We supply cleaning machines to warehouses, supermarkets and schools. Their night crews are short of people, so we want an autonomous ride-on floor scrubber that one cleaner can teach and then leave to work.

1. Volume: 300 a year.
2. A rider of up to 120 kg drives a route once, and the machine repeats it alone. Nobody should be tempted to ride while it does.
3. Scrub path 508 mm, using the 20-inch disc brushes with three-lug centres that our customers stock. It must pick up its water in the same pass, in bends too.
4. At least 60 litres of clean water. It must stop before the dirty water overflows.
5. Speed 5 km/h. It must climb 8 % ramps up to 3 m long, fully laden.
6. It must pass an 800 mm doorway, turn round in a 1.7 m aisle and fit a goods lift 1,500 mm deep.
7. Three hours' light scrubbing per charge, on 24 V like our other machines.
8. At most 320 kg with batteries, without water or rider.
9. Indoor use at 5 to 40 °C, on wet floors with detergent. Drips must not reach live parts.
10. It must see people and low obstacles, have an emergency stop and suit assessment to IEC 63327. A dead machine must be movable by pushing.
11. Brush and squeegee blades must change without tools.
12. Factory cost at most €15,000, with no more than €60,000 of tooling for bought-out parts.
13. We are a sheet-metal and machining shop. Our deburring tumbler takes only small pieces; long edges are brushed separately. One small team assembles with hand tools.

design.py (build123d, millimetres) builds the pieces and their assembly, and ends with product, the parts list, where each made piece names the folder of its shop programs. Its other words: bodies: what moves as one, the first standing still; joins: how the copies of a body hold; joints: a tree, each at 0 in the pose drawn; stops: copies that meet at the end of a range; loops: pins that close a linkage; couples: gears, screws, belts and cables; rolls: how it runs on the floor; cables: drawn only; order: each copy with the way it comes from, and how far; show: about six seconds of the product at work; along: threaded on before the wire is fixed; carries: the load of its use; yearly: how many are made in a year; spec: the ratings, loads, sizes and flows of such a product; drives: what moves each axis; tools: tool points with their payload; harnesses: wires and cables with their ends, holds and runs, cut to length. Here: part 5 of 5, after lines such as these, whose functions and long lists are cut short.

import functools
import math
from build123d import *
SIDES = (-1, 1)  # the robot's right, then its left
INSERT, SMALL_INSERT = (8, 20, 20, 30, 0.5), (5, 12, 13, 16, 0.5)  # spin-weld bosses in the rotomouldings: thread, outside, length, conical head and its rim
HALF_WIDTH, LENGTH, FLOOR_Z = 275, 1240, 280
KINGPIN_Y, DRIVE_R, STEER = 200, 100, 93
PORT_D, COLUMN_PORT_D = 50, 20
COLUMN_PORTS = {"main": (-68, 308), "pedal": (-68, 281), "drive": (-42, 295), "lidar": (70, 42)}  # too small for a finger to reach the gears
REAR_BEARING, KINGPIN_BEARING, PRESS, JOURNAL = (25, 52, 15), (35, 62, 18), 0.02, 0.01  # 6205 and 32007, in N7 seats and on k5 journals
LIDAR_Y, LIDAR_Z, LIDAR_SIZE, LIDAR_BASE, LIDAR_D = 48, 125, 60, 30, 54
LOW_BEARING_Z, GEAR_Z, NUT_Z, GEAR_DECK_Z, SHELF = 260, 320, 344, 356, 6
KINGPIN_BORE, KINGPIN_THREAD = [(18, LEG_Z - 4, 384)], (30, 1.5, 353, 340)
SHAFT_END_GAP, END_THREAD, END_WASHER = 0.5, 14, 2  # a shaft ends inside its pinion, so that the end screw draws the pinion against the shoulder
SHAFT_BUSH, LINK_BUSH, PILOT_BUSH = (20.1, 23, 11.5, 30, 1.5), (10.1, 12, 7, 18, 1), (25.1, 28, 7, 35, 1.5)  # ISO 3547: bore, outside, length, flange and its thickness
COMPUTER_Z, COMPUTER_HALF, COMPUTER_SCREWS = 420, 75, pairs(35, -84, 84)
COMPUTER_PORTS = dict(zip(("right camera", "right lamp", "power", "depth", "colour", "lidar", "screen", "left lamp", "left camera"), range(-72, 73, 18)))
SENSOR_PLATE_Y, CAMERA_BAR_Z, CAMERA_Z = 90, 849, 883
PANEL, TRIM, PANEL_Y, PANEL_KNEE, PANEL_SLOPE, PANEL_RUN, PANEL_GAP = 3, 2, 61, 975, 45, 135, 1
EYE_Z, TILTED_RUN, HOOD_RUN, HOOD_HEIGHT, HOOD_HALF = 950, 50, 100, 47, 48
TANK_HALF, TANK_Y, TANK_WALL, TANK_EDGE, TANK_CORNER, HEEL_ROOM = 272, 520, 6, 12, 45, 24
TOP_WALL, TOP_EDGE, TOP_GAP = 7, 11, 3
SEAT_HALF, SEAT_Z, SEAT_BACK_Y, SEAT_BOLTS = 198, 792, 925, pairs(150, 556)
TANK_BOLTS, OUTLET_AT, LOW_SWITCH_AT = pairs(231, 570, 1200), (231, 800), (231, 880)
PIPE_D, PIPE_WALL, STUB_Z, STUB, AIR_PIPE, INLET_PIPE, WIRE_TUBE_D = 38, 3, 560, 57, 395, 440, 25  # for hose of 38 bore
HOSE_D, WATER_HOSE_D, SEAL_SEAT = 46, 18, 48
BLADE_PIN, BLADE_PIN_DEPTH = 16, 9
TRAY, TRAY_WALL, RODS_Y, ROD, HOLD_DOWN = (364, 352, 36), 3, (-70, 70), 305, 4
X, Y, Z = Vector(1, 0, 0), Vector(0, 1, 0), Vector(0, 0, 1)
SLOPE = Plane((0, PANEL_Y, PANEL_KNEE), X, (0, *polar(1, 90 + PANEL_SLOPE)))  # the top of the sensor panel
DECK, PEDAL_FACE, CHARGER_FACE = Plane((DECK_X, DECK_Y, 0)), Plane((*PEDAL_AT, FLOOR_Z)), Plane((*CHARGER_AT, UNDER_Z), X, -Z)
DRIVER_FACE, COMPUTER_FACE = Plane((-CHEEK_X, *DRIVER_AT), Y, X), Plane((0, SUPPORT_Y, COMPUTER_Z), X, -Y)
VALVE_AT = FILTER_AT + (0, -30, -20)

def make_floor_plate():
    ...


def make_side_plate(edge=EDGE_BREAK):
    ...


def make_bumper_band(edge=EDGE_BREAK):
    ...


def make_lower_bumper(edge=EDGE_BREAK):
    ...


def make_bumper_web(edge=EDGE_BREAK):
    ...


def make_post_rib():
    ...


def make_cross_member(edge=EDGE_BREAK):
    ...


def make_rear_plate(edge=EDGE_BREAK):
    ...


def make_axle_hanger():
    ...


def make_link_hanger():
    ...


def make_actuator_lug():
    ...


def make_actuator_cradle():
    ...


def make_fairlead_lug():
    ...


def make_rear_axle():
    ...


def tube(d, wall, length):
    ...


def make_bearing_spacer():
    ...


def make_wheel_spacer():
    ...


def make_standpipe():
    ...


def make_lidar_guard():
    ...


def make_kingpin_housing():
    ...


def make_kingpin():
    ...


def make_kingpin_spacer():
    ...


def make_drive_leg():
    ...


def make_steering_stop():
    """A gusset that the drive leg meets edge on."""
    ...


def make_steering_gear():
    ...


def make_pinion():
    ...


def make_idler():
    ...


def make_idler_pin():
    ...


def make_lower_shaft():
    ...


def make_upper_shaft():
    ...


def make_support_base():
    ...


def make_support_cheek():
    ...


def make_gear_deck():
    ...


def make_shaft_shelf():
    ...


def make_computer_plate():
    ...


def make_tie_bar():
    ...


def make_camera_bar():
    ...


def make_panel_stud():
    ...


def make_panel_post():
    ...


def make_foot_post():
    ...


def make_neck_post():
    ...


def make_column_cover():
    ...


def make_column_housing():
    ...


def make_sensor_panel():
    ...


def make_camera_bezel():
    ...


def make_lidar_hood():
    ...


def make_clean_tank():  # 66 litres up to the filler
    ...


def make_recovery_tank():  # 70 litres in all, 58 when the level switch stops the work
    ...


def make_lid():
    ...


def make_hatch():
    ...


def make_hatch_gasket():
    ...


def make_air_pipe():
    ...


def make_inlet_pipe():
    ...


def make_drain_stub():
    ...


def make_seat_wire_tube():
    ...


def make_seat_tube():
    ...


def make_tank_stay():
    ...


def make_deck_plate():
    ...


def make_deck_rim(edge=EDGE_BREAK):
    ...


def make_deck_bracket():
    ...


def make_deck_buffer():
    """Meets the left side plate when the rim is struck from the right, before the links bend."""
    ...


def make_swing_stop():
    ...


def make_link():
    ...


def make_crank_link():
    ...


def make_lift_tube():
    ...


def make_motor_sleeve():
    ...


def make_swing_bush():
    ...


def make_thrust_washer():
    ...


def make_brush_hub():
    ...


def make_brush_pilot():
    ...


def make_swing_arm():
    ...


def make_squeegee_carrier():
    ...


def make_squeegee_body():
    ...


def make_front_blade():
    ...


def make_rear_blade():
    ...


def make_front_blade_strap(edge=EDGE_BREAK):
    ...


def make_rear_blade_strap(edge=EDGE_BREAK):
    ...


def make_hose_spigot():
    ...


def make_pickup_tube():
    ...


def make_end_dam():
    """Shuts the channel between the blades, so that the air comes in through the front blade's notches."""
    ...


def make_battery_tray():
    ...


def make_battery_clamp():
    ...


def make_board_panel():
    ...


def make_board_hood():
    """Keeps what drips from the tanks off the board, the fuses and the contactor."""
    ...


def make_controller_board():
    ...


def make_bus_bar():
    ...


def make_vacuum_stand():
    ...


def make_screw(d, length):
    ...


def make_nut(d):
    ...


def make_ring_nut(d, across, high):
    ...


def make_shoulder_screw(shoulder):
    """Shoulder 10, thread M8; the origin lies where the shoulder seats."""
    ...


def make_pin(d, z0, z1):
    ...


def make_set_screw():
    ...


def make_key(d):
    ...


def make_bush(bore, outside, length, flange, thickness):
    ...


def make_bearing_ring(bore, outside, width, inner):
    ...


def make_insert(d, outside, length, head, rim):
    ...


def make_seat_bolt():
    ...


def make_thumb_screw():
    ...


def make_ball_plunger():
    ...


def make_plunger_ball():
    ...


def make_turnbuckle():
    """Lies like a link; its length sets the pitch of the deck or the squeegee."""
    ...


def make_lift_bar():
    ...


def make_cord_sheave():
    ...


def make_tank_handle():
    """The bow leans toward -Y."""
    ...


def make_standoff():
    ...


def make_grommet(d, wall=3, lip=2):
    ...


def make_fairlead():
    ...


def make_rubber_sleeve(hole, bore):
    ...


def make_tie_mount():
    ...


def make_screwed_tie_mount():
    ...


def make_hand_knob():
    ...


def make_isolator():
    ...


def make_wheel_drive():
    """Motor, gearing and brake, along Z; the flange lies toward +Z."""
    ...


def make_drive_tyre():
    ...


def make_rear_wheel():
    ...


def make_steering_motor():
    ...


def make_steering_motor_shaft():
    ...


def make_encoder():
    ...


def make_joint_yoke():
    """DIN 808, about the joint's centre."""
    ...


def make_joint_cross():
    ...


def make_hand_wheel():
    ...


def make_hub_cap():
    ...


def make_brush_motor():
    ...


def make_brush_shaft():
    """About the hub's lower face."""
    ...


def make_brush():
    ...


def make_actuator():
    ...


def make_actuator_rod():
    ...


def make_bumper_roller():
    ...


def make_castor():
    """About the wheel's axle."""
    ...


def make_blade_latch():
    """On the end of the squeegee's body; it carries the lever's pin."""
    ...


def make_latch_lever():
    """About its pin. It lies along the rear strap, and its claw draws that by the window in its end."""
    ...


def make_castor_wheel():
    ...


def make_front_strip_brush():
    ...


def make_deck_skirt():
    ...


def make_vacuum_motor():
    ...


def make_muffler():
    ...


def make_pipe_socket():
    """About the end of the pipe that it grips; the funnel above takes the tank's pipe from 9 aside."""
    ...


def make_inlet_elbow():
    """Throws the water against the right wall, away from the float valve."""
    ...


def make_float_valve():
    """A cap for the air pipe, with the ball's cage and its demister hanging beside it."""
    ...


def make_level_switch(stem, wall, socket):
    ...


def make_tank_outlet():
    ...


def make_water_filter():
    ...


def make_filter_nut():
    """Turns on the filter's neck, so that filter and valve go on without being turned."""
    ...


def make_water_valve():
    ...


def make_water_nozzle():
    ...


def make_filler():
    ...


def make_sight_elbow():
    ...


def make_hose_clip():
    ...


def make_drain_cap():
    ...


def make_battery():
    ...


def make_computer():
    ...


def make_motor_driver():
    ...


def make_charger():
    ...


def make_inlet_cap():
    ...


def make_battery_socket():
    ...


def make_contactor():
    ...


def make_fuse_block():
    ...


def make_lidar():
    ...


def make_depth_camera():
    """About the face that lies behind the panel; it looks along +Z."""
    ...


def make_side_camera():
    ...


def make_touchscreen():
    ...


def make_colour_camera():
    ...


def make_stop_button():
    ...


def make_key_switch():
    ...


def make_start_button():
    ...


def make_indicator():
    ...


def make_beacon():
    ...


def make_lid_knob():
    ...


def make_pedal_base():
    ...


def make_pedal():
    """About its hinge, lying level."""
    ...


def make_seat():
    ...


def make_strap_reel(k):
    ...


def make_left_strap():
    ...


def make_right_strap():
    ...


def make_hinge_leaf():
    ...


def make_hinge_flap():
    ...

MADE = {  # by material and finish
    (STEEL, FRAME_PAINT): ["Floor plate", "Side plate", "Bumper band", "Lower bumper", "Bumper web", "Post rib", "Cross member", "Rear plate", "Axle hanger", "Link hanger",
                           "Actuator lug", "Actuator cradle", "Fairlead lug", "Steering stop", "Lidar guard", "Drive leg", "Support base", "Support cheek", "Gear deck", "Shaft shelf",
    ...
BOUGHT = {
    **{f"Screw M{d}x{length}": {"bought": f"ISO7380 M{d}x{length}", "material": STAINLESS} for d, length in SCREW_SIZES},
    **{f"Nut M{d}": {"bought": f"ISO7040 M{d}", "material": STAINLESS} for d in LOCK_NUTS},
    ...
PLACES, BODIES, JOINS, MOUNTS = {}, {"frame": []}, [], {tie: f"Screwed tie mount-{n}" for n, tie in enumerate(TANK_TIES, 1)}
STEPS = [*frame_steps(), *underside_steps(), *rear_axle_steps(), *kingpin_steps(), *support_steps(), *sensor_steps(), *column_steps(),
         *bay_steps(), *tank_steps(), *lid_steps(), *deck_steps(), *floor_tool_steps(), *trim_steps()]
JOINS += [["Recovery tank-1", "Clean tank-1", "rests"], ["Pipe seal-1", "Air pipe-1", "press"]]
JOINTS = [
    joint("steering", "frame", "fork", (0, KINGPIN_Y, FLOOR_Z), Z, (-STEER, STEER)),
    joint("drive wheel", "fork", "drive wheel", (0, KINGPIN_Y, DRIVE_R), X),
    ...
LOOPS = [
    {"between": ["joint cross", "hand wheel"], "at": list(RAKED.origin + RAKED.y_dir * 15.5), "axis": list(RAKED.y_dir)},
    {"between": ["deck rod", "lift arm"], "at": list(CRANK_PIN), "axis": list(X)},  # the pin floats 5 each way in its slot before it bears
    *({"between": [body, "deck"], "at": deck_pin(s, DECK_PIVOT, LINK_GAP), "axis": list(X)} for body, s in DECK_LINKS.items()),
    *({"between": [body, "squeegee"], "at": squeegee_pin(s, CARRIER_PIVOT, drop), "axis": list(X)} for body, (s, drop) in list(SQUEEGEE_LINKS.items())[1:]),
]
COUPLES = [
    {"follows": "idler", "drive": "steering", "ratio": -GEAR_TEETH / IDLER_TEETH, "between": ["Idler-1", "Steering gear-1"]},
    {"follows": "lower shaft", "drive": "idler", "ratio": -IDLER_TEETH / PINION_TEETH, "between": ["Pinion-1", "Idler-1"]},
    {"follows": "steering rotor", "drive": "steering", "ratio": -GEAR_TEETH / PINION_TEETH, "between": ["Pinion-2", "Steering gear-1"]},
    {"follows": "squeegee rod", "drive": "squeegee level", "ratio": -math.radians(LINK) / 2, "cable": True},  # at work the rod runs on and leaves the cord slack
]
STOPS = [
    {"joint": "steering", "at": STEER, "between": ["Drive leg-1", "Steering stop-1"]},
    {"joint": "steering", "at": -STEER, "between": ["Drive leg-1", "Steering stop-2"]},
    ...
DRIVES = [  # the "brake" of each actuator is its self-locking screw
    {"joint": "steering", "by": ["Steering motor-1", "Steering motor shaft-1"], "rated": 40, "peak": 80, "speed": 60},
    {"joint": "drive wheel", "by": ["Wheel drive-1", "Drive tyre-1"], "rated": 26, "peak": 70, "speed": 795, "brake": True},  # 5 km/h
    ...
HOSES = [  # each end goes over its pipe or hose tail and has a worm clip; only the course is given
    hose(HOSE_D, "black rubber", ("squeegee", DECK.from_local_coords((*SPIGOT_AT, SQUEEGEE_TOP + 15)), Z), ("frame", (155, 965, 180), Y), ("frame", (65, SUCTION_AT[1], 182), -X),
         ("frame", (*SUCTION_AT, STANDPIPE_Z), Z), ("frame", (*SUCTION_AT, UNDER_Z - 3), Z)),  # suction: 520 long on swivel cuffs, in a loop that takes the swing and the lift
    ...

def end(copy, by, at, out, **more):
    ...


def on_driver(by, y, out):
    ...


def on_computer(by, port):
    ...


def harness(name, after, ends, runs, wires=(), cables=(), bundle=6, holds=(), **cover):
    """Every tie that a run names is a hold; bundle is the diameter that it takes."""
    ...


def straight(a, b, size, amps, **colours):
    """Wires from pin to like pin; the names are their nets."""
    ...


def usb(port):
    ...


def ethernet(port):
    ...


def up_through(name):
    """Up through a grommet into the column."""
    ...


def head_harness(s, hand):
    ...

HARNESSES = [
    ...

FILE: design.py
    harness("Encoder", "Computer-1", {"driver": on_driver("Micro-Fit 2x2", 195, -Z), "encoder": end("Encoder-1", "Micro-Fit 2x2", (-7, KINGPIN_Y - 34, GEAR_DECK_Z + 16), -X, row=Y)},
            [["driver", 85, (-52, 176, 378), "encoder"]], straight("driver", "encoder", "AWG26", 0.05, **{"+5V": "red"}, GND="black", CLOCK="yellow", ANGLE="white")),
    harness("Pedal", "Pedal base-1", {"driver": on_driver("JST XH 3", 232, -Z), "pedal": end("Pedal base-1", "lead", PEDAL_FACE.origin, -Z, row=Y)},
            [["pedal", 115, (-195, 250, 255), "pedal 1", 155, *up_through("pedal"), "pedal 2", 85, "driver"]], straight("driver", "pedal", "AWG22", 0.02, **{"+5V": "red"}, GND="black", PEDAL="white"), bundle=3.4),
    *(head_harness(s, hand) for s, hand in zip(SIDES, ("right", "left"))),
    harness("Middle head", "Pedal base-1",
            {"depth port": on_computer("USB-C", "depth"), "colour port": on_computer("USB-C", "colour"), "lidar port": on_computer("RJ45", "lidar"),
             "depth": end("Depth camera-1", "USB-C", (COMPUTER_PORTS["depth"], 75, CAMERA_Z - 38), -Z, row=X),
             "colour": end("Colour camera-1", "USB-C", (0, PANEL_Y + 22, EYE_Z), Y, row=X, exit=-Z),
             "lidar": end("Lidar-2", "M12 8", SLOPE.from_local_coords((LIDAR_SIZE / 2 + 4, TILTED_RUN, -PANEL - LIDAR_BASE / 2)), X, exit=-Z)},
            [["depth port", 100, "depth 1", 225, "depth"], ["colour port", 100, "head 1", 265, (6, 74, 700), (2, 102, 800), "head 2", 92, "colour"], ["lidar port", 100, "head 1"], ["head 2", 150, "lidar"]],
            cables=[usb("depth"), usb("colour"), ethernet("lidar")], bundle=8),
    harness("Level lidar", "Pedal base-1",
            {"lidar port": end("Computer-1", "RJ45", COMPUTER_FACE.from_local_coords((COLUMN_PORTS["lidar"][0], -COMPUTER_HALF - 2, 30)), -Z, row=X),
             "lidar": end("Lidar-1", "M12 8", (LIDAR_SIZE / 2 + 4, LIDAR_Y, LIDAR_Z + LIDAR_BASE / 2), X, exit=Z)},
            [["lidar port", 185, *up_through("lidar")[::-1], "lidar"]], cables=[ethernet("lidar")]),
]


def copies(name, piece):
    return [place * piece for place in PLACES[name]]


if __name__ == "__main__":
    assembly = Compound(children=[
        PLACES["Floor plate"][0] * make_floor_plate(),  # Floor plate-1
        PLACES["Cross member"][0] * make_cross_member(),  # Cross member-1
        *copies("Link hanger", make_link_hanger()),  # Link hanger
        *copies("Axle hanger", make_axle_hanger()),  # Axle hanger
        *copies("Actuator lug", make_actuator_lug()),  # Actuator lug
        PLACES["Actuator cradle"][0] * make_actuator_cradle(),  # Actuator cradle-1
        PLACES["Fairlead lug"][0] * make_fairlead_lug(),  # Fairlead lug-1
        *copies("Steering stop", make_steering_stop()),  # Steering stop
        PLACES["Rear plate"][0] * make_rear_plate(),  # Rear plate-1
        *copies("Side plate", make_side_plate()),  # Side plate
        *copies("Post rib", make_post_rib()),  # Post rib
        PLACES["Bumper band"][0] * make_bumper_band(),  # Bumper band-1
        PLACES["Lower bumper"][0] * make_lower_bumper(),  # Lower bumper-1
        PLACES["Bumper web"][0] * make_bumper_web(),  # Bumper web-1
        *copies("Standpipe", make_standpipe()),  # Standpipe
        *copies("Grommet", make_grommet(PORT_D)),  # Grommet
        *copies("Column grommet", make_grommet(COLUMN_PORT_D, 5, 1)),  # Column grommet
        *copies("Tie mount", make_tie_mount()),  # Tie mount
        PLACES["Squeegee actuator"][0] * make_actuator(),  # Squeegee actuator-1
        PLACES["Squeegee actuator rod"][0] * make_actuator_rod(),  # Squeegee actuator rod-1
        *copies("Clevis screw", make_shoulder_screw(20)),  # Clevis screw
        *copies("Nut M8", make_nut(8)),  # Nut M8
        PLACES["Fairlead"][0] * make_fairlead(),  # Fairlead-1
        PLACES["Cord sheave"][0] * make_cord_sheave(),  # Cord sheave-1
        PLACES["Charger"][0] * make_charger(),  # Charger-1
        PLACES["Inlet cap"][0] * make_inlet_cap(),  # Inlet cap-1
        *copies("Screw M4x8", make_screw(4, 8)),  # Screw M4x8
        PLACES["Rear axle"][0] * make_rear_axle(),  # Rear axle-1
        *copies("Rear wheel", make_rear_wheel()),  # Rear wheel
        *copies("Rear bearing inner ring", make_bearing_ring(*REAR_BEARING, True)),  # Rear bearing inner ring
        *copies("Rear bearing outer ring", make_bearing_ring(*REAR_BEARING, False)),  # Rear bearing outer ring
        *copies("Bearing spacer", make_bearing_spacer()),  # Bearing spacer
        *copies("Wheel spacer", make_wheel_spacer()),  # Wheel spacer
        *copies("Screw M10x25", make_screw(10, 25)),  # Screw M10x25
        PLACES["Kingpin housing"][0] * make_kingpin_housing(),  # Kingpin housing-1
        PLACES["Kingpin spacer"][0] * make_kingpin_spacer(),  # Kingpin spacer-1
        *copies("Kingpin bearing inner ring", make_bearing_ring(*KINGPIN_BEARING, True)),  # Kingpin bearing inner ring
        *copies("Kingpin bearing outer ring", make_bearing_ring(*KINGPIN_BEARING, False)),  # Kingpin bearing outer ring
        *copies("Screw M8x20", make_screw(8, 20)),  # Screw M8x20
        PLACES["Kingpin"][0] * make_kingpin(),  # Kingpin-1
        PLACES["Kingpin grommet"][0] * make_rubber_sleeve(KINGPIN_BORE[0][0], 9),  # Kingpin grommet-1
        PLACES["Drive leg"][0] * make_drive_leg(),  # Drive leg-1
        PLACES["Wheel drive"][0] * make_wheel_drive(),  # Wheel drive-1
        PLACES["Drive tyre"][0] * make_drive_tyre(),  # Drive tyre-1
        PLACES["Key 8x22"][0] * make_key(30),  # Key 8x22-1
        PLACES["Steering gear"][0] * make_steering_gear(),  # Steering gear-1
        PLACES["Kingpin nut"][0] * make_ring_nut(30, 45, 9),  # Kingpin nut-1
        PLACES["Gear deck"][0] * make_gear_deck(),  # Gear deck-1
        *copies("Shaft shelf", make_shaft_shelf()),  # Shaft shelf
        PLACES["Computer plate"][0] * make_computer_plate(),  # Computer plate-1
        *copies("Camera bar", make_camera_bar()),  # Camera bar
        *copies("Tie bar", make_tie_bar()),  # Tie bar
        PLACES["Support base"][0] * make_support_base(),  # Support base-1
        *copies("Support cheek", make_support_cheek()),  # Support cheek
        *copies("Foot post", make_foot_post()),  # Foot post
        *copies("Neck post", make_neck_post()),  # Neck post
        PLACES["Panel stud"][0] * make_panel_stud(),  # Panel stud-1
        *copies("Panel post", make_panel_post()),  # Panel post
        PLACES["Pilot bush"][0] * make_bush(*PILOT_BUSH),  # Pilot bush-1
        *copies("Shaft bush", make_bush(*SHAFT_BUSH)),  # Shaft bush
        *copies("Joint yoke", make_joint_yoke()),  # Joint yoke
        PLACES["Joint cross"][0] * make_joint_cross(),  # Joint cross-1
        PLACES["Lower shaft"][0] * make_lower_shaft(),  # Lower shaft-1
        *copies("Spring pin", make_pin(6, -20, 20)),  # Spring pin
        PLACES["Upper shaft"][0] * make_upper_shaft(),  # Upper shaft-1
        *copies("Key 5x25", make_key(16)),  # Key 5x25
        *copies("Pinion", make_pinion()),  # Pinion
        *copies("Set screw", make_set_screw()),  # Set screw
        *copies("Wheel washer", tube(22, 7.7, END_WASHER)),  # Wheel washer
        *copies("Pinion screw with thread lock", make_screw(6, 12)),  # Pinion screw with thread lock
        PLACES["Idler"][0] * make_idler(),  # Idler-1
        PLACES["Idler pin"][0] * make_idler_pin(),  # Idler pin-1
        PLACES["Encoder"][0] * make_encoder(),  # Encoder-1
        PLACES["Encoder rotor"][0] * tube(34, 4.5, 18),  # Encoder rotor-1
        *copies("Screw M3x8", make_screw(3, 8)),  # Screw M3x8
        PLACES["Motor driver"][0] * make_motor_driver(),  # Motor driver-1
        PLACES["Steering motor"][0] * make_steering_motor(),  # Steering motor-1
        PLACES["Steering motor shaft"][0] * make_steering_motor_shaft(),  # Steering motor shaft-1
        *copies("Screw M5x12", make_screw(5, 12)),  # Screw M5x12
        PLACES["Computer"][0] * make_computer(),  # Computer-1
        PLACES["Lidar guard"][0] * make_lidar_guard(),  # Lidar guard-1
        *copies("Lidar", make_lidar()),  # Lidar
        *copies("Screw M5x16", make_screw(5, 16)),  # Screw M5x16
        *copies("Nut M5", make_nut(5)),  # Nut M5
        PLACES["Sensor panel"][0] * make_sensor_panel(),  # Sensor panel-1
        PLACES["Colour camera"][0] * make_colour_camera(),  # Colour camera-1
        *copies("Panel nut", make_ring_nut(22, 28, 5)),  # Panel nut
        PLACES["Lidar hood"][0] * make_lidar_hood(),  # Lidar hood-1
        *copies("Screw M3x6", make_screw(3, 6)),  # Screw M3x6
        PLACES["Depth camera"][0] * make_depth_camera(),  # Depth camera-1
        PLACES["Camera bezel"][0] * make_camera_bezel(),  # Camera bezel-1
        *copies("Screw M3x10", make_screw(3, 10)),  # Screw M3x10
        PLACES["Pedal base"][0] * make_pedal_base(),  # Pedal base-1
        PLACES["Pedal"][0] * make_pedal(),  # Pedal-1
        *copies("Screw M5x8", make_screw(5, 8)),  # Screw M5x8
        PLACES["Column housing"][0] * make_column_housing(),  # Column housing-1
        PLACES["Key switch"][0] * make_key_switch(),  # Key switch-1
        PLACES["Stop button"][0] * make_stop_button(),  # Stop button-1
        *copies("Indicator", make_indicator()),  # Indicator
        *copies("Lamp nut", make_ring_nut(16, 21, 4)),  # Lamp nut
        *copies("Small insert", make_insert(*SMALL_INSERT)),  # Small insert
        PLACES["Touchscreen"][0] * make_touchscreen(),  # Touchscreen-1
        *copies("Side camera", make_side_camera()),  # Side camera
        *copies("Housing washer", tube(15, 4.85, 1.2)),  # Housing washer
        PLACES["Hand wheel"][0] * make_hand_wheel(),  # Hand wheel-1
        PLACES["Screw M6x12"][0] * make_screw(6, 12),  # Screw M6x12-1
        PLACES["Hub cap"][0] * make_hub_cap(),  # Hub cap-1
        PLACES["Board panel"][0] * make_board_panel(),  # Board panel-1
        *copies("Standoff", make_standoff()),  # Standoff
        PLACES["Controller board"][0] * make_controller_board(),  # Controller board-1
        PLACES["Contactor"][0] * make_contactor(),  # Contactor-1
        PLACES["Fuse block"][0] * make_fuse_block(),  # Fuse block-1
        PLACES["Bus bar"][0] * make_bus_bar(),  # Bus bar-1
        *copies("Screw M4x10", make_screw(4, 10)),  # Screw M4x10
        PLACES["Muffler"][0] * make_muffler(),  # Muffler-1
        PLACES["Vacuum motor"][0] * make_vacuum_motor(),  # Vacuum motor-1
        *copies("Isolator", make_isolator()),  # Isolator
        PLACES["Vacuum stand"][0] * make_vacuum_stand(),  # Vacuum stand-1
        *copies("Nut M6", make_nut(6)),  # Nut M6
        *copies("Screw M5x10", make_screw(5, 10)),  # Screw M5x10
        PLACES["Battery tray"][0] * make_battery_tray(),  # Battery tray-1
        *copies("Battery rod", make_pin(6, -ROD, 0)),  # Battery rod
        *copies("Battery", make_battery()),  # Battery
        PLACES["Battery clamp"][0] * make_battery_clamp(),  # Battery clamp-1
        PLACES["Battery socket"][0] * make_battery_socket(),  # Battery socket-1
        *copies("Screw M5x40", make_screw(5, 40)),  # Screw M5x40
        *copies("Screw M8x12", make_screw(8, 12)),  # Screw M8x12
        PLACES["Clean tank"][0] * make_clean_tank(),  # Clean tank-1
        *copies("Tank stay", make_tank_stay()),  # Tank stay
        PLACES["Tank outlet"][0] * make_tank_outlet(),  # Tank outlet-1
        PLACES["Filler"][0] * make_filler(),  # Filler-1
        *copies("Sight elbow", make_sight_elbow()),  # Sight elbow
        *copies("Tank insert", make_insert(*INSERT)),  # Tank insert
        *copies("Screwed tie mount", make_screwed_tie_mount()),  # Screwed tie mount
        PLACES["Low level switch"][0] * make_level_switch(50, TANK_WALL, 26),  # Low level switch-1
        *copies("Screw M8x16", make_screw(8, 16)),  # Screw M8x16
        PLACES["Water filter"][0] * make_water_filter(),  # Water filter-1
        PLACES["Filter nut"][0] * make_filter_nut(),  # Filter nut-1
        PLACES["Water valve"][0] * make_water_valve(),  # Water valve-1
        PLACES["Hose clip"][0] * make_hose_clip(),  # Hose clip-1
        PLACES["Drain cap"][0] * make_drain_cap(),  # Drain cap-1
        PLACES["Board hood"][0] * make_board_hood(),  # Board hood-1
        *copies("Pipe socket", make_pipe_socket()),  # Pipe socket
        *copies("Pivot screw", make_shoulder_screw(8)),  # Pivot screw
        PLACES["Recovery tank"][0] * make_recovery_tank(),  # Recovery tank-1
        PLACES["Air pipe"][0] * make_air_pipe(),  # Air pipe-1
        PLACES["Inlet pipe"][0] * make_inlet_pipe(),  # Inlet pipe-1
        PLACES["Drain stub"][0] * make_drain_stub(),  # Drain stub-1
        PLACES["Seat wire tube"][0] * make_seat_wire_tube(),  # Seat wire tube-1
        *copies("Seat tube", make_seat_tube()),  # Seat tube
        PLACES["Inlet elbow"][0] * make_inlet_elbow(),  # Inlet elbow-1
        PLACES["Full level switch"][0] * make_level_switch(90, TOP_WALL, 16),  # Full level switch-1
        PLACES["Float valve"][0] * make_float_valve(),  # Float valve-1
        PLACES["Pipe seal"][0] * make_rubber_sleeve(SEAL_SEAT, PIPE_D - 1.2),  # Pipe seal-1
        *copies("Tank handle", make_tank_handle()),  # Tank handle
        PLACES["Hatch"][0] * make_hatch(),  # Hatch-1
        PLACES["Hatch gasket"][0] * make_hatch_gasket(),  # Hatch gasket-1
        *copies("Hand knob", make_hand_knob()),  # Hand knob
        PLACES["Seat"][0] * make_seat(),  # Seat-1
        *copies("Hub washer", tube(28, 9.5, 3)),  # Hub washer
        *copies("Seat bolt", make_seat_bolt()),  # Seat bolt
        PLACES["Lid"][0] * make_lid(),  # Lid-1
        PLACES["Beacon"][0] * make_beacon(),  # Beacon-1
        PLACES["Start button"][0] * make_start_button(),  # Start button-1
        PLACES["Lid knob"][0] * make_lid_knob(),  # Lid knob-1
        *copies("Hinge leaf", make_hinge_leaf()),  # Hinge leaf
        *copies("Hinge flap", make_hinge_flap()),  # Hinge flap
        *copies("Link", make_link()),  # Link
        *copies("Link bush", make_bush(*LINK_BUSH)),  # Link bush
        PLACES["Crank link"][0] * make_crank_link(),  # Crank link-1
        PLACES["Lift tube"][0] * make_lift_tube(),  # Lift tube-1
        *copies("Turnbuckle", make_turnbuckle()),  # Turnbuckle
        PLACES["Deck actuator"][0] * make_actuator(),  # Deck actuator-1
        PLACES["Deck actuator rod"][0] * make_actuator_rod(),  # Deck actuator rod-1
        PLACES["Deck plate"][0] * make_deck_plate(),  # Deck plate-1
        PLACES["Deck rim"][0] * make_deck_rim(),  # Deck rim-1
        *copies("Deck bracket", make_deck_bracket()),  # Deck bracket
        *copies("Swing stop", make_swing_stop()),  # Swing stop
        PLACES["Deck buffer"][0] * make_deck_buffer(),  # Deck buffer-1
        PLACES["Water nozzle"][0] * make_water_nozzle(),  # Water nozzle-1
        PLACES["Swing bush"][0] * make_swing_bush(),  # Swing bush-1
        PLACES["Swing arm"][0] * make_swing_arm(),  # Swing arm-1
        PLACES["Thrust washer"][0] * make_thrust_washer(),  # Thrust washer-1
        PLACES["Motor sleeve"][0] * make_motor_sleeve(),  # Motor sleeve-1
        PLACES["Brush motor"][0] * make_brush_motor(),  # Brush motor-1
        PLACES["Brush shaft"][0] * make_brush_shaft(),  # Brush shaft-1
        *copies("Screw M8x40", make_screw(8, 40)),  # Screw M8x40
        PLACES["Key 6x25"][0] * make_key(20),  # Key 6x25-1
        PLACES["Brush hub"][0] * make_brush_hub(),  # Brush hub-1
        PLACES["Ball plunger"][0] * make_ball_plunger(),  # Ball plunger-1
        PLACES["Plunger ball"][0] * make_plunger_ball(),  # Plunger ball-1
        PLACES["Brush pilot"][0] * make_brush_pilot(),  # Brush pilot-1
        PLACES["Deck skirt"][0] * make_deck_skirt(),  # Deck skirt-1
        PLACES["Squeegee carrier"][0] * make_squeegee_carrier(),  # Squeegee carrier-1
        PLACES["Lift bar"][0] * make_lift_bar(),  # Lift bar-1
        PLACES["Front blade"][0] * make_front_blade(),  # Front blade-1
        PLACES["Front blade strap"][0] * make_front_blade_strap(),  # Front blade strap-1
        PLACES["Rear blade"][0] * make_rear_blade(),  # Rear blade-1
        PLACES["Rear blade strap"][0] * make_rear_blade_strap(),  # Rear blade strap-1
        *copies("Castor", make_castor()),  # Castor
        *copies("Castor wheel", make_castor_wheel()),  # Castor wheel
        PLACES["Brush"][0] * make_brush(),  # Brush-1
        PLACES["Squeegee body"][0] * make_squeegee_body(),  # Squeegee body-1
        PLACES["Pickup tube"][0] * make_pickup_tube(),  # Pickup tube-1
        PLACES["Hose spigot"][0] * make_hose_spigot(),  # Hose spigot-1
        *copies("End dam", make_end_dam()),  # End dam
        PLACES["Blade latch"][0] * make_blade_latch(),  # Blade latch-1
        PLACES["Latch lever"][0] * make_latch_lever(),  # Latch lever-1
        *copies("Blade pin", make_pin(5, 0, BLADE_PIN)),  # Blade pin
        *copies("Thumb screw", make_thumb_screw()),  # Thumb screw
        *copies("Bumper roller", make_bumper_roller()),  # Bumper roller
        PLACES["Front strip brush"][0] * make_front_strip_brush(),  # Front strip brush-1
        PLACES["Column cover"][0] * make_column_cover(),  # Column cover-1
        *copies("Cover washer", tube(12, 3.5, 1.5)),  # Cover washer
        PLACES["Right reel"][0] * make_strap_reel(0),  # Right reel-1
        PLACES["Right strap"][0] * make_right_strap(),  # Right strap-1
        PLACES["Left reel"][0] * make_strap_reel(1),  # Left reel-1
        PLACES["Left strap"][0] * make_left_strap(),  # Left strap-1
    ])

product = {
    "name": "Autonomous ride-on floor scrubber",
    "yearly": 300,
    "pieces": {**{name: {"folder": name.lower().replace(" ", "_"), "material": material, "finish": finish} for (material, finish), pieces in MADE.items() for name in pieces}, **BOUGHT},
    "bodies": BODIES,
    "joins": JOINS,
    "joints": JOINTS,
    "loops": LOOPS,
    "couples": COUPLES,
    "stops": STOPS,
    "drives": DRIVES,
    "rolls": {"along": [0, -1, 0], "wheels": [["drive wheel", "Drive tyre-1"], ["right wheel", "Rear wheel-1"], ["left wheel", "Rear wheel-2"]], "driven_by": "drive wheel"},
    "tools": [{"on": "Seat-1", "at": [0, 740, SEAT_Z + 110], "payload_kg": 120}],
    "carries": [{"on": ["Seat-1"], "newtons": 1180}, {"on": ["Clean tank-1"], "newtons": 670}],
    "cables": HOSES,
    "harnesses": HARNESSES,
    "order": sum(STEPS, []),
    "show": [
        {"move": {"drive wheel": 300, "brush": 720}, "seconds": 1, "steady": True},
        {"move": {"drive wheel": 420, "brush": 1440, "steering": 48, "squeegee swing": -15}, "seconds": 0.9},
        {"move": {"drive wheel": 600, "brush": 2520, "steering": -48, "squeegee swing": 15}, "seconds": 1.6},
        {"move": {"drive wheel": 720, "brush": 3240, "steering": 0, "squeegee swing": 0}, "seconds": 0.9},
        {"move": {"deck lift": 16, "squeegee lift": -15.8, "drive wheel": 1020}, "seconds": 2},  # brush up; the blades stay down and take up the last water
        {"move": {"squeegee lift": 0}, "seconds": 2},
    ],
    "spec": {"grams": 260000, "volts": 24, "watts": 1220, "run_hours": 3,
             "flows": [{"of": "water", "bar": 0.06, "in": [*OUTLET_AT, FLOOR_Z + 3], "out": list(VALVE_AT - Y * 67), "bore": 8}]},
}
